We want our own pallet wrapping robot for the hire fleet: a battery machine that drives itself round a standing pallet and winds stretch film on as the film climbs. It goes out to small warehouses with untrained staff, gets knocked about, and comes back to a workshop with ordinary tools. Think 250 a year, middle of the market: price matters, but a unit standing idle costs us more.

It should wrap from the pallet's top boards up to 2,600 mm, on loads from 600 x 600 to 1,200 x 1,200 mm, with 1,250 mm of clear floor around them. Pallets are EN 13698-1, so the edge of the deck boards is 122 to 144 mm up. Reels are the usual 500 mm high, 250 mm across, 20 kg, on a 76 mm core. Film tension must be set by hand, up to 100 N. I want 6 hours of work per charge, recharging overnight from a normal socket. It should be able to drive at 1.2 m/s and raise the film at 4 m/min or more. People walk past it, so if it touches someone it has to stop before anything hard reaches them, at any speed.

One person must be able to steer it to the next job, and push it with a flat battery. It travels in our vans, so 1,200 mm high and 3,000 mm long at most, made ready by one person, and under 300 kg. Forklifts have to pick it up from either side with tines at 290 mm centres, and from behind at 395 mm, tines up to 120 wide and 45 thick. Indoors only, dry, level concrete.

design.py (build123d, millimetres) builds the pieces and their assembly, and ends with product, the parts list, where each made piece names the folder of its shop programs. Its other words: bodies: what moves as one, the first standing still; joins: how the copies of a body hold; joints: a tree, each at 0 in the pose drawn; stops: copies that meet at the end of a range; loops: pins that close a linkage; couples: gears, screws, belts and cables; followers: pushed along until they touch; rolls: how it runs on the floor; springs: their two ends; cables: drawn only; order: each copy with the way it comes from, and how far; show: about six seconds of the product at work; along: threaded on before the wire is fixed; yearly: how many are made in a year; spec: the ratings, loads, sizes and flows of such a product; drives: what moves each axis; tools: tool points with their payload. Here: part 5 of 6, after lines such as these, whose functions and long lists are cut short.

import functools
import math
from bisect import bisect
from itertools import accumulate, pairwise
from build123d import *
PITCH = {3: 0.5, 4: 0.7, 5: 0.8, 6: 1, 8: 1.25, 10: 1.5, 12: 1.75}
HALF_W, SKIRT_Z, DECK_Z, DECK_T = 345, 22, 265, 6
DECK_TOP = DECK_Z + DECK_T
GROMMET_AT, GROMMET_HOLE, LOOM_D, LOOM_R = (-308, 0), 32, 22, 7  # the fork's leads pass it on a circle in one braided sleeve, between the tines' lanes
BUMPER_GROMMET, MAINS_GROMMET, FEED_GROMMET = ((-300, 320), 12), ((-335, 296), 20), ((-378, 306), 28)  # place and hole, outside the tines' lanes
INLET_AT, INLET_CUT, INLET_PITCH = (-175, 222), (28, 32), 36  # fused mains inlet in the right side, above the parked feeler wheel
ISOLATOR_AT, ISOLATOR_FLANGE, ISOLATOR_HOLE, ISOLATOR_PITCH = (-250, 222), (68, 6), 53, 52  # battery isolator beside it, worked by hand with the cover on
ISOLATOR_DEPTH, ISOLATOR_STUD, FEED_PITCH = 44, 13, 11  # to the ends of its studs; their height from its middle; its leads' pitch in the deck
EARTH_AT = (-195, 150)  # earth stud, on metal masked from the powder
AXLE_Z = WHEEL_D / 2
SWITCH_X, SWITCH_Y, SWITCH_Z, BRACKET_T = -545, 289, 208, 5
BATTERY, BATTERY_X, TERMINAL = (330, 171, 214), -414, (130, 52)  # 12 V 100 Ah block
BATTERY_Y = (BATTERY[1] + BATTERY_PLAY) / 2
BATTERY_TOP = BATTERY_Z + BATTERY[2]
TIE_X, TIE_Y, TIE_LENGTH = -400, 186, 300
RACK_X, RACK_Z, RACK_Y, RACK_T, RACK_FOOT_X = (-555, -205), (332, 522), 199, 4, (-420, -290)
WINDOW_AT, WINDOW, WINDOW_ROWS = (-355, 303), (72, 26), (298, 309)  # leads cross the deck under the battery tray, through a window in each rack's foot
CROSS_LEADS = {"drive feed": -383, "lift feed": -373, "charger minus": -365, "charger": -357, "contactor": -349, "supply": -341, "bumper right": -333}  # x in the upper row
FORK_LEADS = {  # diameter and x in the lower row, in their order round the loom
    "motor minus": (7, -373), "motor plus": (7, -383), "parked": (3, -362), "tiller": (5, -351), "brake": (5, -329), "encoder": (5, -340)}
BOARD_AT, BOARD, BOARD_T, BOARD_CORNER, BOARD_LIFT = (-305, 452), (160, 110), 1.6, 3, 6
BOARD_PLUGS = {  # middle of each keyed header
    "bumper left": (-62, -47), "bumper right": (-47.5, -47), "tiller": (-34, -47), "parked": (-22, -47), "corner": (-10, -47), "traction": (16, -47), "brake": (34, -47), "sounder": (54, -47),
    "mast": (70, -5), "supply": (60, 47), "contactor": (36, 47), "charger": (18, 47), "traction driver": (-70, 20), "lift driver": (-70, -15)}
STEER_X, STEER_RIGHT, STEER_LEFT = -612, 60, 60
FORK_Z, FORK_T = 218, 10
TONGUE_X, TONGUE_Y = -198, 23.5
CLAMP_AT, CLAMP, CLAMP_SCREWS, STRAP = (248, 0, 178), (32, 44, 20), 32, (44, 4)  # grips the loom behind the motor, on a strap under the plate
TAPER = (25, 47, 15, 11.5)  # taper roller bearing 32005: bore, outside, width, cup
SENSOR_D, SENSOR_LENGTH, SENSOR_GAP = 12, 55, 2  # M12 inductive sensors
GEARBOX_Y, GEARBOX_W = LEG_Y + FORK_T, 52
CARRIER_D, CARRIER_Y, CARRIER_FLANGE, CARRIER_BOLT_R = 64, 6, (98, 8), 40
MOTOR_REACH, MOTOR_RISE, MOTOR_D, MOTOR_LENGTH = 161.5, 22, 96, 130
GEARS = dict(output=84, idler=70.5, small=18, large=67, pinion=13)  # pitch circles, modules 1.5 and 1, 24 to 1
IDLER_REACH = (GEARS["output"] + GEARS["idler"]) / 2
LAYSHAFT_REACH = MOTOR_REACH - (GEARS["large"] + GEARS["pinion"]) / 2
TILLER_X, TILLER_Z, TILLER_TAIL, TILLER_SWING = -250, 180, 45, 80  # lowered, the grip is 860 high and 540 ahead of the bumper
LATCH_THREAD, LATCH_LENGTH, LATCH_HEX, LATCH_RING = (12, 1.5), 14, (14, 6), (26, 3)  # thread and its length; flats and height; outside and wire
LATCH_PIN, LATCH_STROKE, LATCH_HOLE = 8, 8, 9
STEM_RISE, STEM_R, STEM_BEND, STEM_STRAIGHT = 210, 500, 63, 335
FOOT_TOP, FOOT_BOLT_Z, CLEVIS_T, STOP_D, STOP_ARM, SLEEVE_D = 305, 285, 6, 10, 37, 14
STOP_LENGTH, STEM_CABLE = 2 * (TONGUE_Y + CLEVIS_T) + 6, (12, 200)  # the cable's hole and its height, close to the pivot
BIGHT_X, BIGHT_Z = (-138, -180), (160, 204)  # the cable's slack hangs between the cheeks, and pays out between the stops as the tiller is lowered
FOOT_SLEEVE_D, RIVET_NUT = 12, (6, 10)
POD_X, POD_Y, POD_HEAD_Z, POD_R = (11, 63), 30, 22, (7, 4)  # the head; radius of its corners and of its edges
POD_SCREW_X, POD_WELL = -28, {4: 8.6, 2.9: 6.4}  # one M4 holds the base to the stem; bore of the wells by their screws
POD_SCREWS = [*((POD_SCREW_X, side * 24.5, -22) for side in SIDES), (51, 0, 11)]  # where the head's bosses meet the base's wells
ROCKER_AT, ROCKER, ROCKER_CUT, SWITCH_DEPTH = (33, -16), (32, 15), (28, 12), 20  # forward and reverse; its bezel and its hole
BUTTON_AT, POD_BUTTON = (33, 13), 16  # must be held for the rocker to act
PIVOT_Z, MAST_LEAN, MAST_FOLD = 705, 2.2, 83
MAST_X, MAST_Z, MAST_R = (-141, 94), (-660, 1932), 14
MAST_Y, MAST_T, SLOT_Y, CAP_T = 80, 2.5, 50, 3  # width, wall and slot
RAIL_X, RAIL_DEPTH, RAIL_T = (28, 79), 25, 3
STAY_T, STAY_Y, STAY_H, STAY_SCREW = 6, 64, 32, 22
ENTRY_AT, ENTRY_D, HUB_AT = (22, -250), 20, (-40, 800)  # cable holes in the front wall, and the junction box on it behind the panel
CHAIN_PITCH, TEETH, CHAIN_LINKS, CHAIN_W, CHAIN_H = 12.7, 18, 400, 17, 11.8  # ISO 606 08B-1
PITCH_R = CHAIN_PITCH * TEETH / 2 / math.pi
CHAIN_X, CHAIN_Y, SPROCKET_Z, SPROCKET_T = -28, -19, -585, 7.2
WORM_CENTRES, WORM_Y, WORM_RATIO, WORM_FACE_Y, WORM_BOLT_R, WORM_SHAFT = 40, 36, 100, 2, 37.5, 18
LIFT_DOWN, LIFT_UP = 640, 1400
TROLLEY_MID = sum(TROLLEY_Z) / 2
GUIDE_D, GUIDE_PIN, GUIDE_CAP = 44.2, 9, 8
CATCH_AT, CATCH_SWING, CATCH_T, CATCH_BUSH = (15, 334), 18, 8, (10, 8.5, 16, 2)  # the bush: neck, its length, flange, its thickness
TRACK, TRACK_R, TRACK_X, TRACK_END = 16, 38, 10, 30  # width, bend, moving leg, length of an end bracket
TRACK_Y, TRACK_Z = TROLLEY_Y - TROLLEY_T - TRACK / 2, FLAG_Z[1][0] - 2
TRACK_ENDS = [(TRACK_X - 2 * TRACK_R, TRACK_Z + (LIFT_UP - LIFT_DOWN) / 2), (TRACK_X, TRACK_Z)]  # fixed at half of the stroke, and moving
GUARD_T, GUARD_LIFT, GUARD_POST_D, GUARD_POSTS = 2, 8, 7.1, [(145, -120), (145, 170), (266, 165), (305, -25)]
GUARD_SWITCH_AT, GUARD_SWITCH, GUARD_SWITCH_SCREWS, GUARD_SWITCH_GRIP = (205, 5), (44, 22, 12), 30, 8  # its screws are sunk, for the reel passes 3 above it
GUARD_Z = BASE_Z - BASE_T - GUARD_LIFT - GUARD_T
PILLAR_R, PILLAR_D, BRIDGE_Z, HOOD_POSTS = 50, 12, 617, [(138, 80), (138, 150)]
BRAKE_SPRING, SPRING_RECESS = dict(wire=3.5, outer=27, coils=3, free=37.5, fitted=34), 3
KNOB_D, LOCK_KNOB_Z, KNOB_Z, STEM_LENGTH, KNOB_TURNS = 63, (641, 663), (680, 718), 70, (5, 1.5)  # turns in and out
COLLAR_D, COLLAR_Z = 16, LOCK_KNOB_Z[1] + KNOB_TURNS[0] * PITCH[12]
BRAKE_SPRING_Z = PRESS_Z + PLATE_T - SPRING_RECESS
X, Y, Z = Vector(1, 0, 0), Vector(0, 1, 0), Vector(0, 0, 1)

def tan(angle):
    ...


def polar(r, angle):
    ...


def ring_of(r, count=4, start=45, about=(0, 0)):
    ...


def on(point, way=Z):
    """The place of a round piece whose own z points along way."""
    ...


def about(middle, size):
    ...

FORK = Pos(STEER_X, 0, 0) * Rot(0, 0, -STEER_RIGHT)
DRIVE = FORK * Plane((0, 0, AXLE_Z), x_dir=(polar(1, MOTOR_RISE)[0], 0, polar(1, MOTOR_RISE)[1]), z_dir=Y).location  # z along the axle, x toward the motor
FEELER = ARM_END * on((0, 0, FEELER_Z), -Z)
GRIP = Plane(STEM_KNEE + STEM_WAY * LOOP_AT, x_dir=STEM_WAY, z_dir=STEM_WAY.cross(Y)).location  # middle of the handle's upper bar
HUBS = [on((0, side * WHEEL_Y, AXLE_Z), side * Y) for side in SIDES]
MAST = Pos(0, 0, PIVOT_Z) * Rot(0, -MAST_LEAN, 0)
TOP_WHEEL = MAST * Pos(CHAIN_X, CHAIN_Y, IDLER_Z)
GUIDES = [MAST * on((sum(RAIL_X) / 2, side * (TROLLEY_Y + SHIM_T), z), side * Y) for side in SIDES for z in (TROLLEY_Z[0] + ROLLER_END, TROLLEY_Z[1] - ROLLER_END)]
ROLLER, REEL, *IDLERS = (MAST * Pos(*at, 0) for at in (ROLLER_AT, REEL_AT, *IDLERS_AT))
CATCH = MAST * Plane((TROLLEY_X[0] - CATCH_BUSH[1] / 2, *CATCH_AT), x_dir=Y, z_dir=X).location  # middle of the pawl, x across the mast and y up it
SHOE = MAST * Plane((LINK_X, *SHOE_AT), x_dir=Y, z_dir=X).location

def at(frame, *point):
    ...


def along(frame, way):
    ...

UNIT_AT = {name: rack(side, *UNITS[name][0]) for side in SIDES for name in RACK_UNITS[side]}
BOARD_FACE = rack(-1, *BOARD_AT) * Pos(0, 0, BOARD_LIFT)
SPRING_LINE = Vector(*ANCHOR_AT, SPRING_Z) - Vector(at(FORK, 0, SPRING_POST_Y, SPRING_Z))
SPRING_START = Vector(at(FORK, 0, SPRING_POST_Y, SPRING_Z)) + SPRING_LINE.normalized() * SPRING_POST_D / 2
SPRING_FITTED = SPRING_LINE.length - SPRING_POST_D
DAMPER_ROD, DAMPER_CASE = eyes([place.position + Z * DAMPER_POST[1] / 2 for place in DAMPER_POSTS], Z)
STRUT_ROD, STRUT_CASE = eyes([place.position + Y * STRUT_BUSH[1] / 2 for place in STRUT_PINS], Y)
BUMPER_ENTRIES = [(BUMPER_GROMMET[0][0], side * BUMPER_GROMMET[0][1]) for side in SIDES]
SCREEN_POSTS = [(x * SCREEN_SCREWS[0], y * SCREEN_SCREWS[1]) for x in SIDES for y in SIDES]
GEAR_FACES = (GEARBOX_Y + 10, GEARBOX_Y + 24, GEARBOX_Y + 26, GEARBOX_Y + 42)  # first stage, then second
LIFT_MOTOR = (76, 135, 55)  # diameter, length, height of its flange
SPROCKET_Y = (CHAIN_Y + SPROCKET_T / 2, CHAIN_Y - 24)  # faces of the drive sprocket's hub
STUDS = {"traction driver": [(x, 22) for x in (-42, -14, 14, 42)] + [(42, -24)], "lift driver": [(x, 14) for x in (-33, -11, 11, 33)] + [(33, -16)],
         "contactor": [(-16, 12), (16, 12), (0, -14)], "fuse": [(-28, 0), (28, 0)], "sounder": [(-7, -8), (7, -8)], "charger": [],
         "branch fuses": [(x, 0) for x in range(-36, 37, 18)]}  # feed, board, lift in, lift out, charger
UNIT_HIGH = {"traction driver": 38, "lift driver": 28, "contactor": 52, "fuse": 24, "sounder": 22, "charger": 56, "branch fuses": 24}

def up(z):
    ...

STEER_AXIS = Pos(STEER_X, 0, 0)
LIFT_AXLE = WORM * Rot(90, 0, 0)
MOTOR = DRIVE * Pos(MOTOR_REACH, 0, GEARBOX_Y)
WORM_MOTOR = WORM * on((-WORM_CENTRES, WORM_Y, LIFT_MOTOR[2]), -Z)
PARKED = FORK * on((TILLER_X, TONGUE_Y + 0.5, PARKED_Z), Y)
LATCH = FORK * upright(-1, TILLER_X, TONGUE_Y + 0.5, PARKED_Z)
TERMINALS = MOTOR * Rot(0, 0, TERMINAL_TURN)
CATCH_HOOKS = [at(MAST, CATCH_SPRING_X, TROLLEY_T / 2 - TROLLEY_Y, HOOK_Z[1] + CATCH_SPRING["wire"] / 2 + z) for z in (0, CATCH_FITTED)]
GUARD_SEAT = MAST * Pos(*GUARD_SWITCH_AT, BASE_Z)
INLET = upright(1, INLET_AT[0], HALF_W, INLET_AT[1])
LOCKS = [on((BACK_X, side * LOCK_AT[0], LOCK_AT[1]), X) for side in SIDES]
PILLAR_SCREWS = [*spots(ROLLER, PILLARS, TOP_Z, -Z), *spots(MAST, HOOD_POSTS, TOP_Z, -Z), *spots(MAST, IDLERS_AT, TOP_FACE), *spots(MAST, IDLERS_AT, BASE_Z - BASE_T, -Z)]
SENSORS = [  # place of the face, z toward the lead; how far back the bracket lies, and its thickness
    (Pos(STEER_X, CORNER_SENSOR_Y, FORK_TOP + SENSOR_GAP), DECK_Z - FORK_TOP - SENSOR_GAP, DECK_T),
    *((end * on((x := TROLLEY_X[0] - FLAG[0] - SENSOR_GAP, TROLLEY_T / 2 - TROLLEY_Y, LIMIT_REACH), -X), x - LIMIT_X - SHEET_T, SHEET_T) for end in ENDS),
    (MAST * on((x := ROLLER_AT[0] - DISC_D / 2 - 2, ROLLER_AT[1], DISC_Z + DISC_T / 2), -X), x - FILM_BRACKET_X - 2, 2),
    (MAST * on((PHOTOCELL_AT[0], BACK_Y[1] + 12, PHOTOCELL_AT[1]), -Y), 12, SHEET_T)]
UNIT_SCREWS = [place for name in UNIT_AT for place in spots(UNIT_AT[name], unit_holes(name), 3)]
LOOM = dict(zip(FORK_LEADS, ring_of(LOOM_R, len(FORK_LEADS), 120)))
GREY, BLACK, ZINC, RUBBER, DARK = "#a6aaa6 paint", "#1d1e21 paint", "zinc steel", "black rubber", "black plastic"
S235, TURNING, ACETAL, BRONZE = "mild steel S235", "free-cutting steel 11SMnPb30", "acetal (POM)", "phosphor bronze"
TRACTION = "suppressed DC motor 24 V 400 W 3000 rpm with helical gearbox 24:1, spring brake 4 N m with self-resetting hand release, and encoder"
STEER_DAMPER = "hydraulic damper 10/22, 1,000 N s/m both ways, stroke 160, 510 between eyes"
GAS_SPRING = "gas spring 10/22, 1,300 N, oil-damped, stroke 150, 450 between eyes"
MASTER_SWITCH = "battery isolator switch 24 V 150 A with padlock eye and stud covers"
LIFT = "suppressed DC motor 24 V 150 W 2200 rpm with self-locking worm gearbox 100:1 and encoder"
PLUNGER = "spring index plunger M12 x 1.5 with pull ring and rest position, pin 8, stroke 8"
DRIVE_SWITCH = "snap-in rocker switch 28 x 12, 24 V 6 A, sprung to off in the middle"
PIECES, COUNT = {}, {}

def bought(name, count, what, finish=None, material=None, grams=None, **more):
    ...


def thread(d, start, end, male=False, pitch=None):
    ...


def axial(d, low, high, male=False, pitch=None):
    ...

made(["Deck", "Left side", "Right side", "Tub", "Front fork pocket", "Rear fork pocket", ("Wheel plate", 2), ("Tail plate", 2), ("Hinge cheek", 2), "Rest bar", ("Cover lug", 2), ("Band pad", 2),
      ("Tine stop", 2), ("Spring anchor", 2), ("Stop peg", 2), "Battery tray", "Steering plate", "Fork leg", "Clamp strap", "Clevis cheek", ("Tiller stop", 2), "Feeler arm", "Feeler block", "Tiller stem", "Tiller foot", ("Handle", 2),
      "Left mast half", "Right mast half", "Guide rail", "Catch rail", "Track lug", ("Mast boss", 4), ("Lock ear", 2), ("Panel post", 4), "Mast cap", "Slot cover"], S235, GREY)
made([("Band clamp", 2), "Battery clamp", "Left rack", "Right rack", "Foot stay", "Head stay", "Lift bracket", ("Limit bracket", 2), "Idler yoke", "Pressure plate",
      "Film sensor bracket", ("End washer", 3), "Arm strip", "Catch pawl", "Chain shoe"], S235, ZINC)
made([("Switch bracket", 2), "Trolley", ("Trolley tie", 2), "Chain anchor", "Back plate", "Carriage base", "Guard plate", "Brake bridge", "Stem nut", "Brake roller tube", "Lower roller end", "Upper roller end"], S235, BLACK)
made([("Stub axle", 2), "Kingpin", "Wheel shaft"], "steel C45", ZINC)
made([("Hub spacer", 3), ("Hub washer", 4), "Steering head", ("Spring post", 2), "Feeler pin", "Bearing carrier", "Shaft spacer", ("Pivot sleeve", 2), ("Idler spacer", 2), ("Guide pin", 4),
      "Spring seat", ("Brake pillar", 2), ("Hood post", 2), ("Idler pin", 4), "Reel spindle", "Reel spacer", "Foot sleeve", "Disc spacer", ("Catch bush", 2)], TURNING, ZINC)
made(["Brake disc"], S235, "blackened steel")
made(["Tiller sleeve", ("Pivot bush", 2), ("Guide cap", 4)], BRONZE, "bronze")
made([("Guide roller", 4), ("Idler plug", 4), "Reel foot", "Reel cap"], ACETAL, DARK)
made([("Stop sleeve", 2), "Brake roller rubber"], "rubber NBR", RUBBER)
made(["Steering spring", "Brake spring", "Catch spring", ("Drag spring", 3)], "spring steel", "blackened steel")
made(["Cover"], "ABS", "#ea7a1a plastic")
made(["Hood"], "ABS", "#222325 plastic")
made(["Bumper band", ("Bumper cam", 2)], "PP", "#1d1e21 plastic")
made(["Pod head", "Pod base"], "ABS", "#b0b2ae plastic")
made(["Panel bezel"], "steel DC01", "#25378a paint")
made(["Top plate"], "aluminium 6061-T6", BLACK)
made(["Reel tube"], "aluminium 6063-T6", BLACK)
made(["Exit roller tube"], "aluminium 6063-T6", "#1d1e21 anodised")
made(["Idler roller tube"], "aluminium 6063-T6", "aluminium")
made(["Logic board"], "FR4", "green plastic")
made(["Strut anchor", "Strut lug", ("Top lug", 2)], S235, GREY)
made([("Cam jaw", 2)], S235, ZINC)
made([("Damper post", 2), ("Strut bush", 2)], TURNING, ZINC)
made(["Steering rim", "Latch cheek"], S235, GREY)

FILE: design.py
for standard, sizes in {
    "ISO4017": [("Axle screw, thread lock", 2, "M10x25"), ("Hub screw, thread lock", 4, "M10x20"), ("Kingpin screw, thread lock", 1, "M12x30"), ("Post screw, thread lock", 4, "M8x20"), ("Feeler clamp screw", 1, "M8x20"), ("End screw, thread lock", 3, "M8x20"),
                ("Tiller bolt", 1, "M10x75"), ("Band screw, thread lock", 4, "M6x16"), ("Rack screw", 4, "M6x10"), ("Lock screw", 2, "M12x30"), ("Pivot screw, thread lock", 2, "M12x30"), ("Bracket screw, thread lock", 3, "M6x12"),
                ("Idler bolt", 1, "M12x100"), ("Carriage screw", 4, "M6x10"), ("Strut screw, thread lock", 2, "M8x20")],
    "ISO4762": [("Head screw, thread lock", 4, "M6x16"), ("Arm screw, thread lock", 2, "M8x16"), ("Carrier screw, thread lock", 4, "M8x30"), ("Switch screw", 4, "M4x35"), ("Unit screw", len(UNIT_SCREWS), "M4x8"),
                ("Link screw, thread lock", 2, "M4x8"), ("Splitter screw", 2, "M3x20")],
    "ISO7380": [("Pod screw", 1, "M4x12"), ("Foot bolt", 1, "M8x60"), ("Side screw, thread lock", 8, "M5x10"), ("Board screw", 6, "M3x6"), ("Inlet screw", 2, "M3x8"), ("Earth stud", 1, "M5x16"),
                ("Cover screw", 6, "M6x12"), ("Front stay screw, thread lock", 4, "M6x10"), ("Rear stay screw, thread lock", 8, "M5x10"), ("Limit screw, thread lock", 4, "M5x8"), ("Junction screw", 2, "M4x12"), ("Tension screw, thread lock", 2, "M8x55"),
                ("Guide screw, thread lock", 4, "M6x30"), ("Panel screw", 4, "M4x8"), ("Screen screw", 4, "M3x6"), ("Top plate screw", 4, "M6x16"), ("Pillar screw", len(PILLAR_SCREWS), "M6x20"), ("Bridge screw", 2, "M6x16"),
                ("Film bracket screw", 2, "M4x8"), ("Gearbox screw, thread lock", 4, "M6x16"), ("Cap screw", 2, "M6x10"), ("Clip screw", 2, "M5x16"), ("Clamp screw", 2, "M4x30"), ("Spindle screw, thread lock", 1, "M10x25"),
                ("Track screw, thread lock", 4, "M4x8"), ("Catch screw, thread lock", 2, "M6x16"), ("Guard screw, thread lock", 4, "M5x10"), ("Guard switch screw", 2, "M4x16"),
                ("Isolator screw, thread lock", 4, "M5x10")],
    "ISO10511": [("Foot nut", 1, "M8"), ("Tiller nut", 1, "M10"), ("Tie nut", 2, "M6"), ("Earth nut", 1, "M5"), ("Idler nut", 1, "M12"), ("Switch nut", 4, "M4")],
    "ISO4032": [("Feeler lock nut", 1, "M8")], "ISO4035": [("Sensor nut", 11, "M12x1"), ("Tension nut", 2, "M8"), ("Latch nut", 1, "M12x1.5")], "ROD": [("Tie rod", 2, f"M6x{TIE_LENGTH}")],
    "TAPPING": [("Shell screw", len(POD_SCREWS), "2.9x9.5")],
    "STANDOFF": [("Board standoff", 6, "M3x10"), ("Guard post", 4, "M5x20")],
    "ISO7089": [("Large washer", 2, "M12"), ("Small washer", 6, "M6"), ("Post washer", 4, "M8"), ("Switch washer", 4, "M4")],
    "BEARING": [(f"{name} bearing {ring} ring", count, number) for name, count, number in (("Hub", 6, 6204), ("Drive", 2, 6205), ("Lift", 5, 6201), ("Roller", 2, 6002), ("Idler", 4, 6900), ("Reel", 2, 6004))
                for ring in ("inner", "outer")]}.items():
    for name, count, size in sizes:
        bought(name, count, f"{standard} {size}", None if standard == "BEARING" else ZINC)

bought("Steering bearing cone", 2, "taper roller bearing 32005", "steel", "bearing steel 100Cr6", 75)
bought("Steering bearing cup", 2, "taper roller bearing 32005", "steel", "bearing steel 100Cr6", 40)
bought("Steering seal", 1, "axial lip seal 36 x 59 x 6", RUBBER, "rubber NBR", 8)
bought("Dust cap", 1, "push-in sealing cap for a 47 mm bore", RUBBER, "rubber NBR", 10)
bought("Grease nipple", 1, "grease nipple DIN 71412 A M6 x 1", ZINC, "steel", 3, threads=axial(6, 0, -5.5, True))
bought("Kingpin nut", 1, "bearing lock nut with nylon insert, GUK M25 x 1.5", ZINC, "steel", 45, threads=axial(TAPER[0], 0, 10.5, pitch=1.5))
bought("Axle washer", 2, "thick washer DIN 7349 M10", ZINC, "steel", 13)
bought("Kingpin washer", 1, "thick washer DIN 7349 M12", ZINC, "steel", 27)
bought("Carriage washer", 4, "serrated safety washer M6", ZINC, "spring steel", 0.4)
bought("Guard washer", 4, "wide washer DIN 9021 M5", ZINC, "steel", 1.4)
bought("Pivot shim", 2, "shim ring DIN 988 20 x 28 x 1", "steel", "steel", 2.4)
bought("Guide shim", 4, "shim ring 6.4 x 24 x 1", "steel", "steel", 3.3)
bought("Cover pad", 2, "self-adhesive rubber washer 6.6 x 16 x 2", RUBBER, "rubber", 0.5)
bought("Stay shim", 4, "shim ring 5.3 x 12 x 1.5", "steel", "steel", 1.1)
bought("Steering damper", 1, STEER_DAMPER, BLACK, "steel", 430)
bought("Steering damper rod", 1, STEER_DAMPER, "chrome", "steel", 190)
bought("Gas spring", 1, GAS_SPRING, BLACK, "steel", 230)
bought("Gas spring rod", 1, GAS_SPRING, "blackened steel", "steel", 150)
bought("Catch spring pin", 1, "grooved pin with neck DIN 1469 5 x 20", ZINC, "steel", 3)
bought("Brake lining", 1, "moulded friction ring 72 x 44 x 3 for 250 C, hot-bonded", "brown plastic", "friction material", 15)
bought("Drag pad", 3, "moulded friction plug 8.8 x 8", "brown plastic", "friction material", 1)
bought("Rivet nut", 1, "rivet nut M4, flush head", ZINC, "steel", 1.2, threads=axial(4, 4, RIVET_NUT[1]))
bought("Weld nut", 2, "weld nut DIN 929 M12", GREY, S235, 15, threads=axial(12, 0, 10))
bought("Short key", 1, "parallel key DIN 6885 A 6x6x22", "steel", "steel C45", 6)
bought("Long key", 2, "parallel key DIN 6885 A 6x6x32", "steel", "steel C45", 9)
bought("Rest buffer", 2, "rubber buffer 30 x 15 with M8 stud", RUBBER, "rubber", 20, threads=axial(8, 0, -8, True))
bought("Lift buffer", 2, "rubber buffer 25 x 35 with M6 stud", RUBBER, "rubber", 28, threads=axial(6, 0, -STAY_T, True))
bought("Harness grommet", 1, "strain-relief grommet for a 32 mm hole and a 22 mm loom", RUBBER, "rubber", 9)
bought("Mains grommet", 1, "strain-relief grommet for a 20 mm hole in 6 mm plate", RUBBER, "rubber", 4)
bought("Feed grommet", 1, "strain-relief grommet for a 28 mm hole in 6 mm plate, two cables", RUBBER, "rubber", 7)
bought("Bumper grommet", 2, "strain-relief grommet for a 12 mm hole in 6 mm plate", RUBBER, "rubber", 1.5)
bought("Window grommet", 2, "open grommet for a 72 x 26 mm hole", RUBBER, "rubber", 5)
bought("Lead clamp", 1, "split cable clamp for a 22 mm loom, with M4 inserts", DARK, "PA6", 25, threads=[thread(4, (CLAMP[0] / 2, y, 0), (-CLAMP[0] / 2, y, 0)) for y in about(0, CLAMP_SCREWS)])
bought("Energy chain end", 2, "energy chain 16 x 12, bend radius 38, 1,150 long, with two end brackets", DARK, "PA6-GF30", 75)
bought("Tiller grommet", 1, "strain-relief grommet for a 12 mm hole", RUBBER, "rubber", 1)
bought("Mast grommet", 2, "strain-relief grommet for a 20 mm hole", RUBBER, "rubber", 2)
bought("Carriage grommet", 1, "strain-relief grommet for a 10.5 mm hole", RUBBER, "rubber", 1)
bought("Cable clip", 4, "cable clip 8 mm with M5 insert", DARK, "PA6", 3, threads=axial(5, 0, 5))
bought("Rear tyre", 2, "rubber wheel 200 x 50, 300 kg, bored for 6204", RUBBER, "rubber", 800)
bought("Rear wheel centre", 2, "rubber wheel 200 x 50, 300 kg, bored for 6204", BLACK, "aluminium", 1000)
bought("Feeler tyre", 1, "foam-filled wheel 400 x 60, bored for 6204", RUBBER, "rubber", 1250)
bought("Feeler wheel centre", 1, "foam-filled wheel 400 x 60, bored for 6204", "grey plastic", "PP", 720)
bought("Drive tyre", 1, "polyurethane drive wheel 200 x 60, keyed bore 20", "#7d2018 rubber", "rubber", 650)
bought("Drive wheel centre", 1, "polyurethane drive wheel 200 x 60, keyed bore 20", "#8f8a7e paint", "cast iron", 2700)
bought("Traction gearbox", 1, TRACTION, BLACK, "aluminium", 2100, threads=[thread(8, (*p, GEARBOX_Y), (*p, GEARBOX_Y + 18)) for p in ring_of(CARRIER_BOLT_R + 2)])
bought("Traction output gear", 1, TRACTION, "steel", "steel", 1000)
bought("Traction idler gear", 1, TRACTION, "steel", "steel", 330)
bought("Traction layshaft", 1, TRACTION, "steel", "steel", 500)
bought("Traction motor stator", 1, TRACTION, BLACK, "steel", 2700)
bought("Traction motor rotor", 1, TRACTION, "copper", "steel", 1700)
bought("Traction brake", 1, TRACTION, "blackened steel", "steel", 850)
bought("Traction encoder", 1, TRACTION, "aluminium", "aluminium", 60)
bought("Lift gearbox", 1, LIFT, "#2f4f8f paint", "aluminium", 1300, threads=[thread(6, (x, WORM_FACE_Y, z), (x, WORM_FACE_Y + 14, z)) for x, z in ring_of(WORM_BOLT_R)])
bought("Lift worm wheel", 1, LIFT, "bronze", "steel", 800, threads=axial(8, -SPROCKET_Y[1] - 0.5, -SPROCKET_Y[1] - 20.5))
bought("Lift motor stator", 1, LIFT, BLACK, "steel", 1600)
bought("Lift motor rotor", 1, LIFT, "copper", "steel", 1100)
bought("Lift encoder", 1, LIFT, DARK, "PA6", 40)
bought("Drive sprocket", 1, "sprocket 08B-1, 18 teeth, keyed bore 18", "blackened steel", "steel C45", 400)
bought("Idler sprocket", 1, "idler sprocket 08B-1, 18 teeth, bored for 6201", "blackened steel", "steel C45", 190)
bought("Lift chain", 1, f"roller chain 08B-1, 12.7 mm pitch, {CHAIN_LINKS} links", "blackened steel", "steel", 3500)
bought("Chain attachment link", 1, "attachment link for roller chain 08B-1", "blackened steel", "steel", 35)
bought("Brake knob", 1, "star knob 63 with steel collar and stud M12 x 70", DARK, "PA6", 35)
bought("Brake knob stem", 1, "star knob 63 with steel collar and stud M12 x 70", ZINC, "steel", 75, threads=axial(12, COLLAR_Z, COLLAR_Z - STEM_LENGTH, True))
bought("Lock knob", 1, "flat star knob 63, M12 through", DARK, "PA6", 45, threads=axial(12, *LOCK_KNOB_Z))
bought("Battery", 2, "AGM battery 12 V 100 Ah", "#3a3d42 plastic", "ABS", 30500)
bought("Battery liner", 1, "self-adhesive foam strip 18 x 4, 1,700 long", RUBBER, "foam", 15)
bought("Traction driver", 1, "four-quadrant DC motor driver 24 V 50 A", DARK, "aluminium", 450)
bought("Lift driver", 1, "reversing DC motor driver 24 V 15 A with limit input", DARK, "aluminium", 200)
bought("Charger", 1, "battery charger 230 V 400 W to 24 V 14 A with drive inhibit contact", "aluminium", "aluminium", 1900)
bought("Main contactor", 1, "contactor 80 A with 24 V 7 W coil and mirror contact", DARK, "PA6-GF30 V0", 350)
bought("Battery isolator", 1, MASTER_SWITCH, DARK, "PA6-GF30 V0", 170)
bought("Battery isolator knob", 1, MASTER_SWITCH, "#c0281e plastic", "PA6-GF30 V0", 25)
bought("Main fuse", 1, "fuse holder with 60 A strip fuse", DARK, "PA6-GF30 V0", 90)
bought("Branch fuses", 1, "fuse holder with blade fuses, 3 A for the board, 20 A for the lift, 20 A for the charger", DARK, "PA6-GF30 V0", 70)
bought("Sounder", 1, "sounder 24 V 0.5 W", DARK, "ABS", 30)

bought("Mains inlet", 1, "mains inlet IEC 60320 C14 250 V 10 A with 4 A fuse and insulating boot", DARK, "PA6 V0", 20)
bought("Bumper switch", 2, "limit switch 24 V 3 A with roller plunger, 8 mm travel, two positive-opening contacts and an overlapping make contact", DARK, "PA6-GF30", 80)
bought("Guard switch", 1, "flat plunger switch 24 V 1 A, positive-opening after 1 mm, 8 mm travel", DARK, "PA6-GF30", 18)
bought("Guard switch plunger", 1, "flat plunger switch 24 V 1 A, positive-opening after 1 mm, 8 mm travel", "steel", "steel", 4)
bought("Proximity sensor", 5, "inductive sensor M12 x 1, 24 V, 4 mm range", "nickel", "brass", 30, threads=axial(SENSOR_D, 0, SENSOR_LENGTH - 5, True, 1))
bought("Photocell", 1, "diffuse photocell M12 x 1, 24 V, 800 mm range", "nickel", "brass", 30, threads=axial(SENSOR_D, 0, SENSOR_LENGTH - 5, True, 1))
bought("Junction box", 1, "signal junction box 24 V 4 A, eight keyed sockets", "yellow plastic", "PA6", 120, threads=[thread(4, (0, y, 0), (0, y, 12)) for y in about(0, 110)])
bought("Sensor splitter", 1, "sensor splitter 24 V, three keyed sockets", DARK, "PA6", 20)
bought("Touchscreen", 1, "colour touchscreen 24 V 6 W, RS-485", "#a9a9a6 plastic", "ABS", 480, threads=[thread(3, (*p, 0), (*p, 6)) for p in SCREEN_POSTS])
bought("Touchscreen glass", 1, "colour touchscreen 24 V 6 W, RS-485", "#eef1f6 plastic", "glass", 45)
bought("Push button", 2, "push button 22 mm, 24 V", "chrome", "zinc", 25, threads=axial(22, 0, -11, True, 1))
bought("Push button cap", 2, "push button 22 mm, 24 V", "#146b3c plastic", "PC", 3)
bought("Power switch", 1, "latching switch 22 mm, 24 V 6 A", "chrome", "zinc", 25, threads=axial(22, 0, -11, True, 1))
bought("Power switch cap", 1, "latching switch 22 mm, 24 V 6 A", DARK, "PC", 3)
bought("Emergency stop button", 1, "emergency stop button 22 mm, 24 V 6 A, two contacts", "#f0c23a plastic", "PA6", 45, threads=axial(22, 0, -11, True, 1))
bought("Emergency stop mushroom", 1, "emergency stop button 22 mm, 24 V 6 A, two contacts", "#e03c14 plastic", "PA6", 15)
bought("Button nut", 4, "panel nut M22 x 1", DARK, "PA6", 2, threads=axial(22, 0, 6, pitch=1))
bought("Tiller button", 1, "snap-in push button 16 mm, 24 V 2 A", "#6f6a68 plastic", "PA6", 8)
bought("Tiller rocker", 1, DRIVE_SWITCH, DARK, "PA6", 7)
bought("Tiller rocker paddle", 1, DRIVE_SWITCH, DARK, "PA6", 2)
bought("Tiller latch", 1, PLUNGER, ZINC, "steel", 12, threads=axial(LATCH_THREAD[0], 0, LATCH_LENGTH, True, LATCH_THREAD[1]))
bought("Tiller latch pin", 1, PLUNGER, "stainless steel", "stainless steel 303", 15)
bought("Beacon base", 1, "amber LED beacon 24 V 3 W", DARK, "PC", 70, threads=axial(16, 0, -18, True, 1.5))
bought("Beacon lens", 1, "amber LED beacon 24 V 3 W", "#d86a10 plastic", "PC", 35)
bought("Beacon lid", 1, "amber LED beacon 24 V 3 W", DARK, "PC", 15)
bought("Beacon nut", 1, "panel nut M16 x 1.5", DARK, "PA6", 2, threads=axial(16, 0, 6, pitch=1.5))


def of(*names):
    """The copies of these pieces: "Name" for all of them, "Name-2" for one, "Name-3..6" for a run; what follows a name's comma may be left out."""
    copies = []
    for name in names:
        short, _, numbers = name.partition("-")
        piece = next(piece for piece in COUNT if piece.partition(",")[0] == short)
        first, _, last = (numbers or f"1..{COUNT[piece]}").partition("..")
        copies += [f"{piece}-{n}" for n in range(int(first), int(last or first) + 1)]
    return copies


# ---------------------------------------------------------------- what moves as one
TRACTION_UNIT = ["Traction gearbox", "Traction motor stator", "Traction brake", "Traction encoder"]
LIFT_UNIT = ["Lift gearbox", "Lift motor stator", "Lift encoder"]
BODIES = {
    "frame": [],
    "fork": of("Kingpin", "Kingpin nut", "Steering plate", "Steering rim", "Fork leg", "Latch cheek", "Clevis cheek", "Tiller stop", "Kingpin screw", "Kingpin washer", "Spring post-1", "Post washer-1", "Post screw-1", "Damper post-1", "Post washer-3", "Post screw-3", "Steering bearing cone",
               "Feeler arm", "Feeler block", "Arm strip", "Arm screw", "Feeler pin", "Feeler clamp screw", "Feeler lock nut", "Hub bearing inner ring-5..6", "Hub spacer-3", "Hub washer-3", "Hub screw-3",
               "Bearing carrier", "Drive bearing outer ring", "Carrier screw", *TRACTION_UNIT, "Tiller sleeve", "Tiller bolt", "Tiller nut", "Cable clip-3..4", "Clip screw",
               "Steering seal", "Clamp strap", "Lead clamp", "Clamp screw", "Proximity sensor-5", "Sensor nut-11", "Tiller latch", "Latch nut"),
    "drive wheel": of("Drive tyre", "Drive wheel centre", "Wheel shaft", "Long key", "End washer-1..2", "End screw-1..2", "Drive bearing inner ring", "Shaft spacer", "Traction output gear"),
    "traction idler": of("Traction idler gear"), "traction layshaft": of("Traction layshaft"), "traction rotor": of("Traction motor rotor"),
    "tiller": of("Tiller stem", "Tiller foot", "Handle", "Pod head", "Pod base", "Shell screw", "Tiller rocker", "Tiller rocker paddle", "Tiller button", "Rivet nut", "Pod screw", "Foot sleeve", "Foot bolt", "Foot nut", "Tiller grommet"),
    "tiller latch": of("Tiller latch pin"),
    "damper": of("Steering damper"), "damper rod": of("Steering damper rod"), "gas spring": of("Gas spring"), "gas spring rod": of("Gas spring rod"),
    "feeler wheel": of("Feeler tyre", "Feeler wheel centre", "Hub bearing outer ring-5..6"),
    "left wheel": of("Rear tyre-1", "Rear wheel centre-1", "Hub bearing outer ring-1..2"), "right wheel": of("Rear tyre-2", "Rear wheel centre-2", "Hub bearing outer ring-3..4"),
    "left lock": of("Lock screw-1"), "right lock": of("Lock screw-2"),
    "mast": of("Left mast half", "Right mast half", "Guide rail", "Catch rail", "Mast boss", "Lock ear", "Pivot sleeve", "Pivot shim", "Pivot screw", "Large washer", "Foot stay", "Head stay", "Front stay screw", "Rear stay screw",
               "Mast cap", "Cap screw", "Slot cover", "Lift buffer", "Limit bracket", "Limit screw", "Proximity sensor-2..3", "Sensor nut-3..6", "Mast grommet", "Junction box", "Junction screw",
               "Beacon base", "Beacon lens", "Beacon lid", "Beacon nut", "Lift bracket", "Bracket screw", *LIFT_UNIT, "Gearbox screw", "Lift chain", "Idler yoke", "Lift bearing inner ring-5", "Idler spacer",
               "Idler bolt", "Idler nut", "Tension screw", "Panel post", "Panel bezel", "Panel screw", "Touchscreen", "Touchscreen glass", "Screen screw", "Push button", "Push button cap",
               "Power switch", "Power switch cap", "Emergency stop button", "Emergency stop mushroom", "Button nut", "Tension nut", "Track lug", "Energy chain end-1", "Track screw-1..2",
               "Stay shim", "Strut lug", "Strut bush-2", "Strut screw-2"),
    "drive sprocket": of("Drive sprocket", "Lift worm wheel", "Short key", "End washer-3", "End screw-3"), "lift rotor": of("Lift motor rotor"),
    "idler sprocket": of("Idler sprocket", "Lift bearing outer ring-5"),
    "carriage": of("Trolley", "Trolley tie", "Chain anchor", "Catch bush-1", "Catch screw-1", "Catch spring", "Energy chain end-2", "Track screw-3..4", "Guide shim", "Guide pin", "Guide cap", "Guide screw", "Lift bearing inner ring-1..4",
                   "Back plate", "Carriage base", "Top plate", "Carriage washer", "Carriage screw", "Top plate screw", "Roller bearing outer ring", "Brake lining", "Pressure plate", "Brake spring",
                   "Brake pillar", "Hood post", "Pillar screw", "Brake bridge", "Stem nut", "Bridge screw", "Hood", "Small washer-3..4", "Cover screw-3..4", "Film sensor bracket", "Film bracket screw", "Proximity sensor-4", "Photocell",
                   "Sensor nut-7..10", "Idler pin", "Idler bearing inner ring", "Reel spindle", "Reel spacer", "Spindle screw", "Reel bearing inner ring", "Hub washer-4", "Hub screw-4",
                   "Sensor splitter", "Splitter screw", "Carriage grommet", "Guard switch", "Guard switch screw"),
    "fall catch": of("Catch pawl", "Catch spring pin"), "chain shoe": of("Chain shoe", "Chain attachment link", "Link screw", "Catch bush-2", "Catch screw-2"),
    "foot guard": of("Guard plate", "Guard post", "Guard washer", "Guard screw"), "guard plunger": of("Guard switch plunger"),
    **{f"guide roller {n}": of(f"Guide roller-{n}", f"Lift bearing outer ring-{n}") for n in range(1, len(GUIDES) + 1)},
    "brake roller": of("Brake roller tube", "Brake roller rubber", "Lower roller end", "Upper roller end", "Roller bearing inner ring", "Disc spacer", "Brake disc"),
    "idler roller": of("Idler roller tube", "Idler plug-1..2", "Idler bearing outer ring-1..2"), "exit roller": of("Exit roller tube", "Idler plug-3..4", "Idler bearing outer ring-3..4"),
    "reel post": of("Reel foot", "Reel tube", "Reel cap", "Reel bearing outer ring", "Drag pad", "Drag spring"),
    "brake knob": of("Brake knob", "Brake knob stem", "Spring seat"),  # the seat rises with the stem, whose tip turns in it
    "lock knob": of("Lock knob")}


def joined(how, *pairs):
    """Each copy on the left with its fellow on the right, or with the only one there."""
    joins = []
    for these, those in ((of(a), of(b)) for a, b in pairs):
        joins += [[a, those[k * len(those) // len(these)], how] for k, a in enumerate(these)]
    return joins


JOINS = [
    *joined("weld", *((side, host) for side in ("Left side", "Right side", "Wheel plate", "Hinge cheek") for host in ("Tub", "Deck")), ("Tub", "Deck"), ("Front fork pocket", "Deck"), ("Rear fork pocket", "Deck"),
            ("Tail plate", "Wheel plate"), ("Tail plate", "Hinge cheek"), ("Tail plate", "Deck"), ("Hinge cheek", "Rest bar"), ("Weld nut", "Tail plate"), ("Cover lug", "Deck"),
            ("Band pad-1", "Left side"), ("Band pad-2", "Right side"), ("Spring anchor", "Tub"), ("Stop peg", "Deck"), ("Battery tray", "Front fork pocket"), ("Battery tray", "Rear fork pocket"),
            *((name, "Steering plate") for name in ("Fork leg", "Steering rim", "Latch cheek", "Clevis cheek")), ("Tiller stop", "Latch cheek"), ("Tiller stop", "Clevis cheek"),
            ("Feeler block", "Feeler arm"), ("Handle", "Tiller stem"), ("Left mast half", "Right mast half"),
            *((f"{name}-{numbers}", f"{half} mast half") for name, runs in (("Lock ear", "12"), ("Mast boss", ("1..2", "3..4"))) for numbers, half in zip(runs, ("Left", "Right"))),
            ("Guide rail", "Left mast half"), ("Catch rail", "Right mast half"), ("Track lug", "Right mast half"), ("Tine stop", "Tub"), ("Tine stop", "Deck"), ("Clamp strap", "Steering plate"), ("Bumper cam", "Bumper band"),
            ("Panel post", "Left mast half"), ("Trolley tie", "Trolley"), ("Chain anchor", "Trolley"), ("Back plate", "Carriage base"), ("Stem nut", "Brake bridge"),
            ("Lower roller end", "Brake roller tube"), ("Upper roller end", "Brake roller tube"),
            ("Strut anchor", "Rest bar"), ("Strut anchor", "Rear fork pocket"), ("Strut lug", "Left mast half"), ("Top lug", "Hinge cheek")),
    *joined("press", ("Pivot bush", "Hinge cheek"), ("Steering bearing cup", "Steering head"), ("Hub bearing outer ring-1..4", "Rear wheel centre"), ("Hub bearing outer ring-5..6", "Feeler wheel centre"),
            ("Drive bearing outer ring", "Bearing carrier"), ("Drive bearing inner ring", "Wheel shaft"), ("Lift bearing outer ring-1..4", "Guide roller"), ("Lift bearing outer ring-5", "Idler sprocket"),
            ("Roller bearing outer ring-1", "Carriage base"), ("Roller bearing outer ring-2", "Top plate"), ("Roller bearing inner ring-1", "Lower roller end"), ("Roller bearing inner ring-2", "Upper roller end"),
            ("Idler bearing outer ring", "Idler plug"), ("Idler bearing inner ring", "Idler pin"), ("Idler plug-1..2", "Idler roller tube"), ("Idler plug-3..4", "Exit roller tube"), ("Reel bearing outer ring-1", "Reel foot"),
            ("Reel bearing outer ring-2", "Reel cap"), ("Reel foot", "Reel tube"), ("Reel cap", "Reel tube"), ("Board standoff", "Left rack"),
            ("Guard post", "Guard plate"), ("Catch spring pin", "Catch pawl"), ("Steering seal", "Kingpin"), ("Dust cap", "Steering head")),
    *joined("glue", ("Battery liner", "Battery tray"), ("Cover pad", "Top lug"), ("Stop sleeve", "Stop peg"), ("Brake lining", "Pressure plate"), ("Brake roller rubber", "Brake roller tube")),
    *joined("snap", ("Harness grommet", "Deck"), ("Mains grommet", "Deck"), ("Feed grommet", "Deck"), ("Tiller grommet", "Tiller stem"), ("Mast grommet-1", "Left mast half"), ("Mast grommet-2", "Right mast half"),
            ("Bumper grommet", "Deck"), ("Window grommet-1", "Left rack"), ("Window grommet-2", "Right rack"), ("Carriage grommet", "Back plate"), ("Tiller button", "Pod head"), ("Tiller rocker", "Pod head")),
    *joined("crimp", ("Rivet nut", "Tiller stem"))]


# ---------------------------------------------------------------- axes
def joint(name, parent, frame, axis=Z, moves=None, kind="hinge", **more):
    return {"name": name, "type": kind, "on": parent, "moves": moves or name, "at": at(frame, 0, 0, 0), "axis": along(frame, axis), **more}


TURN = 360
LOCKS_OUT = {name: round(30 / PITCH[12]) * TURN for name in ("left lock", "right lock")}
UNLATCHED = {"tiller latch": LATCH_STROKE}
JOINTS = [
    joint("steering", "frame", STEER_AXIS * up(DECK_Z), moves="fork", range=[0, STEER_RIGHT + STEER_LEFT]),
    joint("damper", "frame", DAMPER_CASE, X), joint("damper rod", "damper", DAMPER_CASE, kind="slide"),
    joint("traction", "fork", DRIVE, -Z, "drive wheel"),
    *(joint(f"traction {name}", "fork", DRIVE * Pos(x, 0, GEAR_FACES[1]), -Z) for name, x in (("idler", IDLER_REACH), ("layshaft", LAYSHAFT_REACH), ("rotor", MOTOR_REACH))),
    joint("tiller latch", "fork", LATCH, kind="slide", range=[0, LATCH_STROKE], holds_by="hand"),
    joint("tiller", "fork", FORK * Pos(TILLER_X, 0, TILLER_Z), -Y, range=[0, TILLER_SWING], after=UNLATCHED, holds_by="hand"),  # unlatched, it lies past centre on either stop
    joint("feeler wheel", "fork", FEELER),
    *(joint(name, "frame", on(hub.position, -Y)) for name, hub in zip(("left wheel", "right wheel"), HUBS)),
    *(joint(name, "frame", place, kind="screw", pitch=PITCH[12], range=[0, turns], after={"lift": -LIFT_DOWN}, comes_out=True) for (name, turns), place in zip(LOCKS_OUT.items(), LOCKS)),
    joint("mast fold", "frame", MAST, -Y, "mast", range=[0, MAST_FOLD], after={"lift": -LIFT_DOWN, **LOCKS_OUT, **UNLATCHED, "tiller": TILLER_SWING}, holds_by=["Lock screw-1", "Lock ear-1"]),  # folded, the same screws go through the cheeks into the front bosses
    joint("gas spring rod", "frame", STRUT_ROD, X), joint("gas spring", "gas spring rod", STRUT_ROD, kind="slide"),
    joint("lift", "mast", MAST * Pos(sum(RAIL_X) / 2, 0, TROLLEY_MID), moves="carriage", kind="slide", range=[-LIFT_DOWN, LIFT_UP]),  # from buffer to buffer; the limit sensors stop it about 14 short of each
    joint("drive sprocket", "mast", LIFT_AXLE), joint("lift rotor", "mast", WORM_MOTOR), joint("idler sprocket", "mast", TOP_WHEEL, -Y),
    *(joint(f"guide roller {n}", "carriage", guide * up(GUIDE_PIN)) for n, guide in enumerate(GUIDES, 1)),
    joint("fall catch", "carriage", CATCH, range=[0, CATCH_SWING], holds_by="load"),  # the empty carriage's 259 N hold it back with 8.8 N m, against the spring's 2.6
    joint("chain shoe", "fall catch", SHOE, range=[-CATCH_SWING, 0], after={"fall catch": CATCH_SWING}, holds_by="load"),  # swivels to stay in line with the chain
    joint("foot guard", "carriage", MAST * Pos(*GUARD_SWITCH_AT, GUARD_Z), kind="slide", range=[0, GUARD_LIFT], holds_by="load"),  # an obstacle lifts it, and it falls back
    joint("guard plunger", "carriage", GUARD_SEAT, kind="slide", range=[0, GUARD_LIFT]),
    joint("brake roller", "carriage", ROLLER), *(joint(name, "carriage", idler) for name, idler in zip(("idler roller", "exit roller"), IDLERS)),
    joint("reel post", "carriage", REEL, holds_by=["Drag pad-1", "Reel spacer-1"]),
    # Outward, the knobs' ranges are those of use: the stem can be screwed right out
    joint("lock knob", "brake knob", ROLLER * up(LOCK_KNOB_Z[0]), kind="screw", pitch=PITCH[12], range=[0, KNOB_TURNS[0] * TURN]),
    joint("brake knob", "carriage", ROLLER * up(BRIDGE_Z), kind="screw", pitch=PITCH[12], range=[-KNOB_TURNS[0] * TURN, KNOB_TURNS[1] * TURN], after={"lock knob": KNOB_TURNS[0] * TURN},
          holds_by=["Lock knob-1", "Stem nut-1"])]
STOPS = [{"joint": name, "at": value, "between": of(*pair)} for name, value, pair in (
    ("steering", 0, ("Feeler arm", "Stop sleeve-1")), ("steering", STEER_RIGHT + STEER_LEFT, ("Feeler arm", "Stop sleeve-2")),
    ("tiller", 0, ("Tiller stem", "Tiller stop-1")), ("tiller", TILLER_SWING, ("Tiller stem", "Tiller stop-2")),
    ("tiller latch", 0, ("Tiller latch pin", "Tiller latch")), ("tiller latch", LATCH_STROKE, ("Tiller latch pin", "Tiller latch")),
    ("mast fold", 0, ("Lock ear-1", "Tail plate-1")), ("mast fold", MAST_FOLD, ("Left mast half", "Rest buffer-1")),
    ("lift", -LIFT_DOWN, ("Trolley tie-1", "Lift buffer-1")), ("lift", LIFT_UP, ("Trolley tie-2", "Lift buffer-2")),
    ("fall catch", 0, ("Catch pawl", "Trolley")), ("fall catch", CATCH_SWING, ("Catch pawl", "Trolley")),
    ("foot guard", 0, ("Guard washer-1", "Carriage base")), ("foot guard", GUARD_LIFT, ("Guard plate", "Carriage base")),
    ("lock knob", KNOB_TURNS[0] * TURN, ("Lock knob", "Brake knob stem")), ("brake knob", -KNOB_TURNS[0] * TURN, ("Lock knob", "Stem nut")))]
LOOPS = [{"between": pair, "at": at(frame, 0, 0, 0), "axis": along(frame, X)} for pair, frame in ((["damper rod", "fork"], DAMPER_ROD), (["gas spring", "mast"], STRUT_CASE))]
FOLLOWERS = [{"joint": "guard plunger", "between": of("Guard switch plunger", "Guard plate"), "toward": -1}]
COUPLES = [
    *({"follows": follower, "drive": driver, "ratio": -GEARS[wheel] / GEARS[pinion], "between": of(*pair), "unit": True} for follower, driver, wheel, pinion, pair in (
        ("traction idler", "traction", "output", "idler", ("Traction idler gear", "Traction output gear")),
        ("traction layshaft", "traction idler", "idler", "small", ("Traction layshaft", "Traction idler gear")),
        ("traction rotor", "traction layshaft", "large", "pinion", ("Traction motor rotor", "Traction layshaft")))),
    # The chain travels with the carriage, and stands on the mast only as its loop
    {"follows": "drive sprocket", "drive": "lift", "ratio": math.degrees(1 / PITCH_R), "between": of("Drive sprocket", "Chain attachment link"), "belt": "Lift chain-1"},
    {"follows": "idler sprocket", "drive": "drive sprocket", "between": of("Idler sprocket", "Drive sprocket"), "belt": "Lift chain-1"},
    {"follows": "lift rotor", "drive": "drive sprocket", "ratio": WORM_RATIO, "between": of("Lift motor rotor", "Lift worm wheel"), "unit": True}]
SPRINGS = [
    {"copy": "Steering spring-1", "from": ["fork", tuple(SPRING_START)], "to": ["frame", tuple(SPRING_START + SPRING_LINE.normalized() * SPRING_FITTED)]},
    {"copy": "Catch spring-1", "from": ["carriage", CATCH_HOOKS[0]], "to": ["fall catch", CATCH_HOOKS[1]]},
    {"copy": "Brake spring-1", "from": ["carriage", at(ROLLER, 0, 0, BRAKE_SPRING_Z)], "to": ["brake knob", at(ROLLER, 0, 0, BRAKE_SPRING_Z + BRAKE_SPRING["fitted"])]}]
DRIVES = [
    {"joint": "traction", "by": of("Traction motor stator", "Traction motor rotor"), "rated": 28, "peak": 65, "speed": round(math.degrees(1330 / AXLE_Z)), "brake": True},
    {"joint": "lift", "by": of("Lift motor stator", "Lift motor rotor"), "rated": 750, "peak": 1400, "speed": 83}]


# ---------------------------------------------------------------- harness but for the loops on the carriage
def cable(d, colour, *runs):
    """Each run is a body and its corners, rounded to three diameters or more, or to a radius of its own; from one run to the next the cable hangs free."""
    through = []
    for body, corners, *bend in runs:
        corners, r = [Vector(c) for c in corners], bend[0] if bend else 3.5 * d
        ways, lengths = zip(*(((b - a).normalized(), (b - a).length) for a, b in pairwise(corners)))
        cuts = [0, *(r * tan(a.get_angle(b) / 2) for a, b in pairwise(ways)), 0]
        for k, (way, length) in enumerate(zip(ways, lengths)):
            fit = min(1, 0.98 * length / max(cuts[k] + cuts[k + 1], 1))
            through += [[body, tuple(point), tuple(way)] for point in (corners[k] + way * cuts[k] * fit, corners[k + 1] - way * cuts[k + 1] * fit)]
    return {"d": d, "finish": f"{colour} plastic", "through": through}


def run(body, frame, *corners):
    return body, [at(frame, *c) for c in corners]


def fixed(*corners):
    return "frame", corners


def stud(name, n, out=0):
    """A terminal of a unit on the racks, and a corner that stands out from it."""
    return [at(UNIT_AT[name], *STUDS[name][n], UNIT_HIGH[name] + 6 + z) for z in (0, out)]


def plug(name, out=34, aside=0):
    return [at(BOARD_FACE * Pos(aside, 0), *BOARD_PLUGS[name], BOARD_T + z) for z in (0, out)]


def pole(side, end):
    return Vector(BATTERY_X + end * TERMINAL[0], side * (BATTERY_Y + TERMINAL[1]), BATTERY_TOP + 10)


def under_batteries(name, right, left):
    """Through both racks' windows, from a corner so far to the right to one so far to the left."""
    return [(CROSS_LEADS[name], y, WINDOW_ROWS[1]) for y in (right, -left)]


def charger_end(y, z, out=26):
    return [at(UNIT_AT["charger"], -86 - x, z, y) for x in (0, out)]


def lead_of(n, out):
    return [at(SENSORS[n][0], 0, 0, SENSOR_LENGTH + z) for z in (0, out)]


def in_mast(*corners):
    return run("mast", MAST, *corners)[1]


def to_bumper(side):
    """Down through the deck, forward through the clip, and into the switch's outer side."""
    (x, y), _ = BUMPER_GROMMET
    return [(x, side * y, 219), (x - 30, side * 334, 219), (-368, side * 334, 219), (-420, side * 324, 180), (SWITCH_X, side * 324, 180), (SWITCH_X, side * (SWITCH_Y + 15), 180)]


def hanging(dx, dy, above, onward):
    """Down through the deck's grommet, and in a loop 370 long up through the fork's clamp. At any steering angle it hangs 25 or more above the tub's floor."""
    x, y = GROMMET_AT[0] - dx, GROMMET_AT[1] + dy
    return fixed(*above, (x, y, WINDOW_ROWS[0] if above else DECK_TOP + 4), (x, y, DECK_Z - 12)), ("fork", [*in_fork((CLAMP_AT[0] + dx, CLAMP_AT[1] + dy, CLAMP_AT[2] - CLAMP[2])), *onward])


def to_fork(name, colour, start, onward, *more):
    """From the left rack through its window, into the loom, and on from above the clamp."""
    (d, x), (dx, dy) = FORK_LEADS[name], LOOM[name]
    above = [*start, (x, start[-1][1], WINDOW_ROWS[0]), (x, 30 - RACK_Y, WINDOW_ROWS[0])]
    return cable(d, colour, *hanging(dx, dy, above, [*in_fork((CLAMP_AT[0] + dx, CLAMP_AT[1] + dy, UNDER_PLATE)), *onward]), *more)


def in_fork(*corners):
    return run("fork", FORK, *corners)[1]


def to_motor(y):
    """Down into the terminal box."""
    return [at(TERMINALS, MOTOR_D / 2 + 5, down, y - GEARBOX_Y) for down in (MOTOR.position.Z - UNDER_PLATE, -18)]


def to_switch(middle, aside):
    """Up to a terminal of a switch in the pod."""
    return [(middle[0] + aside, middle[1], z) for z in (POD_SPLICE[2], POD_HEAD_Z - SWITCH_DEPTH)]


def to_isolator(side):
    """Down through the deck and back to the lower or the upper stud."""
    (x, y), z = FEED_GROMMET[0], ISOLATOR_AT[1] + side * ISOLATOR_STUD
    return [(x + side * FEED_PITCH / 2, y, z), (ISOLATOR_AT[0] - 4, y, z)]


def energy_chain():
    """From the fixed end down and round to the moving one."""
    (x0, z0), (x1, z1) = TRACK_ENDS
    low = (z0 + z1 - (LIFT_DOWN + LIFT_UP) / 2) / 2 - TRACK_R - 3
    return [run("mast", MAST, (x0, TRACK_Y, z0), (x0, TRACK_Y, z0 - 10)), (*run("carriage", MAST, (x0, TRACK_Y, low + 2 * TRACK_R), (x0, TRACK_Y, low), (x1, TRACK_Y, low), (x1, TRACK_Y, z1)), TRACK_R)]


def to_mast(side):
    """The slack loop behind the batteries that lets the mast fold."""
    return [(-175, side * 250, 345), (-175, side * 130, 345), (-222, side * 62, 345), (-222, side * 62, 535), (-222, side * 4, 535), (-222, side * 4, 400), (-222, side * ENTRY_AT[0], 380)]

UNDER_PLATE, POD_SPLICE = FORK_Z - 6.5, (12, 0, -8)
HUB_X, HUB_Z = MAST_X[0] + MAST_T + 24, about(HUB_AT[1], 130)
PLUS, MINUS = pole(1, 1) + Y * 6.5, pole(-1, 1) - Y * 6.5
STEM_WAYS = [(TILLER_X + STEM_R - x, 0, TILLER_Z - TILLER_TAIL + STEM_RISE + z) for x, z in (polar(STEM_R, a) for a in range(0, STEM_BEND + 1, 9))]
# Supply rails
#   24 V battery rail: two 12 V 100 Ah batteries in series, 60 A fuse, then the 150 A isolator, which makes all else dead; feeds the logic board (3 A fuse) and takes the charger's 14 A (20 A fuse).
#   24 V drive rail: behind the 80 A contactor; the lift has a 20 A fuse.
#   24 V safe rail, 1.1 A: through the power switch, the emergency stop and both bumper switches; feeds the contactor's coil and the traction brake, so either switch cuts the drives and sets the brake.
#     In each bumper switch the make contact lies in series with the first break contact, so a missing cam opens the rail too. The brake's hand release can't be left on.
#     The tiller's rocker, in reverse and with its button held, feeds it past the bumper switches, never past the emergency stop, to back off an obstacle at creep speed.
#     A second contact of all three switches, and the contactor's mirror contact, go to the controller, which compares them and drops both drivers.
#   5 V logic rail: the board's regulator, 0.5 A.  230 V: inlet to charger only, 2 A, fused at 4 A in the inlet; the chassis is earthed at its own stud.
# Loads and inputs
#   traction motor, 21 A and 50 A peak: traction driver, two leads of 10 mm2. Its brake, 0.8 A: plug "brake". Its encoder: plug "traction".
#   lift motor, 8 A and 15 A peak: lift driver, cable through the right mast grommet; its encoder: junction box.
#   bumper switches, the tiller's rocker and button, corner sensor, sounder, contactor coil, charger inhibit, both drivers: the board's plugs of those names.
#   tiller sensor, without which no automatic cycle starts: plug "parked".
#   touchscreen (RS-485) with start and pause, stop, power switch, beacon and both limit sensors: junction box, multicore to plug "mast".
# The energy chain is drawn as a sleeve on its lead, and a cable of several cores to the first of its terminals; plugs, terminal boots and cable ties are left out
CABLES = [
    cable(9, "black", fixed(pole(-1, -1) + Y * 6.5, pole(1, -1) - Y * 6.5)),
    cable(9, "red", fixed(PLUS, (-290, 290, PLUS.Z), *stud("fuse", 1, 62)[::-1])),
    cable(9, "red", fixed(*stud("fuse", 0, 77), (FEED_GROMMET[0][0] - FEED_PITCH / 2, FEED_GROMMET[0][1], 470), *to_isolator(-1))),
    cable(9, "red", fixed(*stud("contactor", 0, 54), (FEED_GROMMET[0][0] + FEED_PITCH / 2, FEED_GROMMET[0][1], 350), *to_isolator(1))),
    cable(9, "red", fixed(*stud("contactor", 1, 36), *under_batteries("drive feed", 262, 300), *stud("traction driver", 3, 57)[::-1])),
    cable(9, "black", fixed(MINUS, (-300, -280, MINUS.Z - 8), (-440, -290, 545), *stud("traction driver", 2, 47)[::-1])),
    cable(5, "red", fixed(*stud("contactor", 0, 20), *stud("branch fuses", 0, 48)[::-1])),
    cable(5, "red", fixed(*stud("contactor", 1, 18), *stud("branch fuses", 2, 46)[::-1])),
    cable(5, "red", fixed(*stud("branch fuses", 3, 24), (-334, 253, 428), *under_batteries("lift feed", 248, 256), *stud("lift driver", 3, 23)[::-1])),
    cable(5, "black", fixed(*stud("traction driver", 2, 20), *stud("lift driver", 2, 30)[::-1])),
    cable(3, "red", fixed(*stud("branch fuses", 1, 14), (-238, 243, 418), (-238, 243, 345), *under_batteries("supply", 243, 219), (-232, -241, 420), *plug("supply")[::-1])),
    cable(3, "black", fixed(MINUS, (-262, -240, MINUS.Z), *plug("supply", 28)[::-1])),
    cable(5, "grey", fixed(*stud("contactor", 2, 18), *under_batteries("contactor", 275, 264), *plug("contactor", 57)[::-1])),
    cable(8, "black", fixed(at(INLET, 0, 0, -24), *((INLET_AT[0], MAINS_GROMMET[0][1], z) for z in (INLET_AT[1], 170)), *((*MAINS_GROMMET[0], z) for z in (170, 410)), *charger_end(26, -30, 40)[::-1])),
    cable(3, "yellow", fixed(at(INLET, 8, 0, -24), at(INLET, 8, 0, -38), (EARTH_AT[0], HALF_W - 38, EARTH_AT[1]), (EARTH_AT[0], HALF_W - 16, EARTH_AT[1]))),
    cable(5, "red", fixed(*charger_end(36, 0, 24), *stud("branch fuses", 4, 22)[::-1])),
    cable(5, "black", fixed(*charger_end(40, 30, 22), (-344, 239, 370), *under_batteries("charger minus", 236, 274), *stud("traction driver", 2, 31)[::-1])),
    cable(4, "grey", fixed(*charger_end(12, 16, 14), *under_batteries("charger", 216, 282), *plug("charger", 75)[::-1])),
    cable(5, "grey", fixed(*plug("traction driver", 56), *stud("traction driver", 4, 20)[::-1])),
    cable(5, "grey", fixed(*plug("lift driver", 46), *stud("lift driver", 4, 20)[::-1])),
    *(cable(1.5, colour, fixed(*plug("sounder", 34 + 4 * n, 2.5 * n - 1.25), *stud("sounder", n, 14)[::-1])) for n, colour in enumerate(("black", "red"))),
    cable(4, "black", fixed(*lead_of(0, 56), (-540, -262, 342), (-400, -250, 345), *plug("corner")[::-1])),
    cable(5, "black", fixed(*plug("bumper left", 30), (*BUMPER_ENTRIES[0], 370), *to_bumper(-1))),
    cable(5, "black", fixed(*plug("bumper right", 20), *under_batteries("bumper right", 240, 227)[::-1], (*BUMPER_ENTRIES[1], WINDOW_ROWS[1]), *to_bumper(1))),
    to_fork("motor plus", "red", [*stud("traction driver", 0, 66), (-420, -309, 370)], to_motor(-20)),
    to_fork("motor minus", "black", [*stud("traction driver", 1, 46), (-410, -289, 370)], to_motor(-2)),
    to_fork("brake", "black", plug("brake", 42), in_fork((232, -45, UNDER_PLATE), (213, -104, 180), (187, -104, 180))),
    to_fork("encoder", "grey", plug("traction", 50), [*in_fork((246, -50, UNDER_PLATE), (213, -119, 200)), at(MOTOR, *polar(23, -10), -173)]),
    to_fork("parked", "black", plug("parked", 38), [*in_fork((205, -53.6, UNDER_PLATE), (-122, -53.6, UNDER_PLATE), (-122, 98, UNDER_PLATE)), *(at(PARKED, 0, 0, SENSOR_LENGTH + z) for z in (19, 0))]),
    to_fork("tiller", "black", plug("tiller", 30), in_fork((210, -57.3, UNDER_PLATE), (-60, -57.3, UNDER_PLATE), (BIGHT_X[0], -50, UNDER_PLATE), (BIGHT_X[0], 0, UNDER_PLATE),
                                                           *((x, 0, BIGHT_Z[0]) for x in BIGHT_X), (BIGHT_X[1], 0, BIGHT_Z[1]), (TONGUE_X, 0, BIGHT_Z[1])),
            run("tiller", FORK, (TILLER_X + 26, 0, STEM_CABLE[1]), (TILLER_X - 9.5, 0, STEM_CABLE[1]), (TILLER_X - 9.5, 0, FOOT_BOLT_Z + 15), *STEM_WAYS, at(GRIP, POD_SCREW_X, 0, 5), at(GRIP, *POD_SPLICE))),
    cable(LOOM_D, "black", *hanging(0, 0, [], in_fork((*CLAMP_AT[:2], CLAMP_AT[2] + CLAMP[2] / 2)))),  # the braided sleeve
    *(cable(2, "black", run("tiller", FORK * GRIP, POD_SPLICE, *to_switch(*terminal))) for terminal in ((BUTTON_AT, -3), (ROCKER_AT, -9), (ROCKER_AT, 9))),
    cable(2, "red", run("tiller", FORK * GRIP, *to_switch(BUTTON_AT, 3)[::-1], *to_switch(ROCKER_AT, 0))),
    cable(8, "grey", fixed(*plug("mast", 44), *to_mast(-1)),
          run("mast", MAST, *((x, -ENTRY_AT[0], z) for x, z in ((-175, ENTRY_AT[1]), (-104, ENTRY_AT[1]), (-104, -190), (-133, -130), (-133, 540))), (-133, HUB_AT[0], 620), (-133, HUB_AT[0], HUB_Z[0]))),
    cable(8, "black", fixed(*stud("lift driver", 0, 72), (-420, -308, 340), (-160, -285, 340), (-160, -130, 336), (-204, -80, 336), (-204, 20, 340), *to_mast(1)[2:]),
          run("mast", MAST, (-175, ENTRY_AT[0], ENTRY_AT[1]), (-100, ENTRY_AT[0], ENTRY_AT[1]), (-98, WORM_Y, SPROCKET_Z + sum(LIFT_MOTOR[1:])))),
    cable(4, "grey", run("mast", MAST, (-132, -27, HUB_Z[0]), (-132, -27, 680), (-132, 4, 600), (-132, 4, -386), (-84.3, 19.7, -386))),
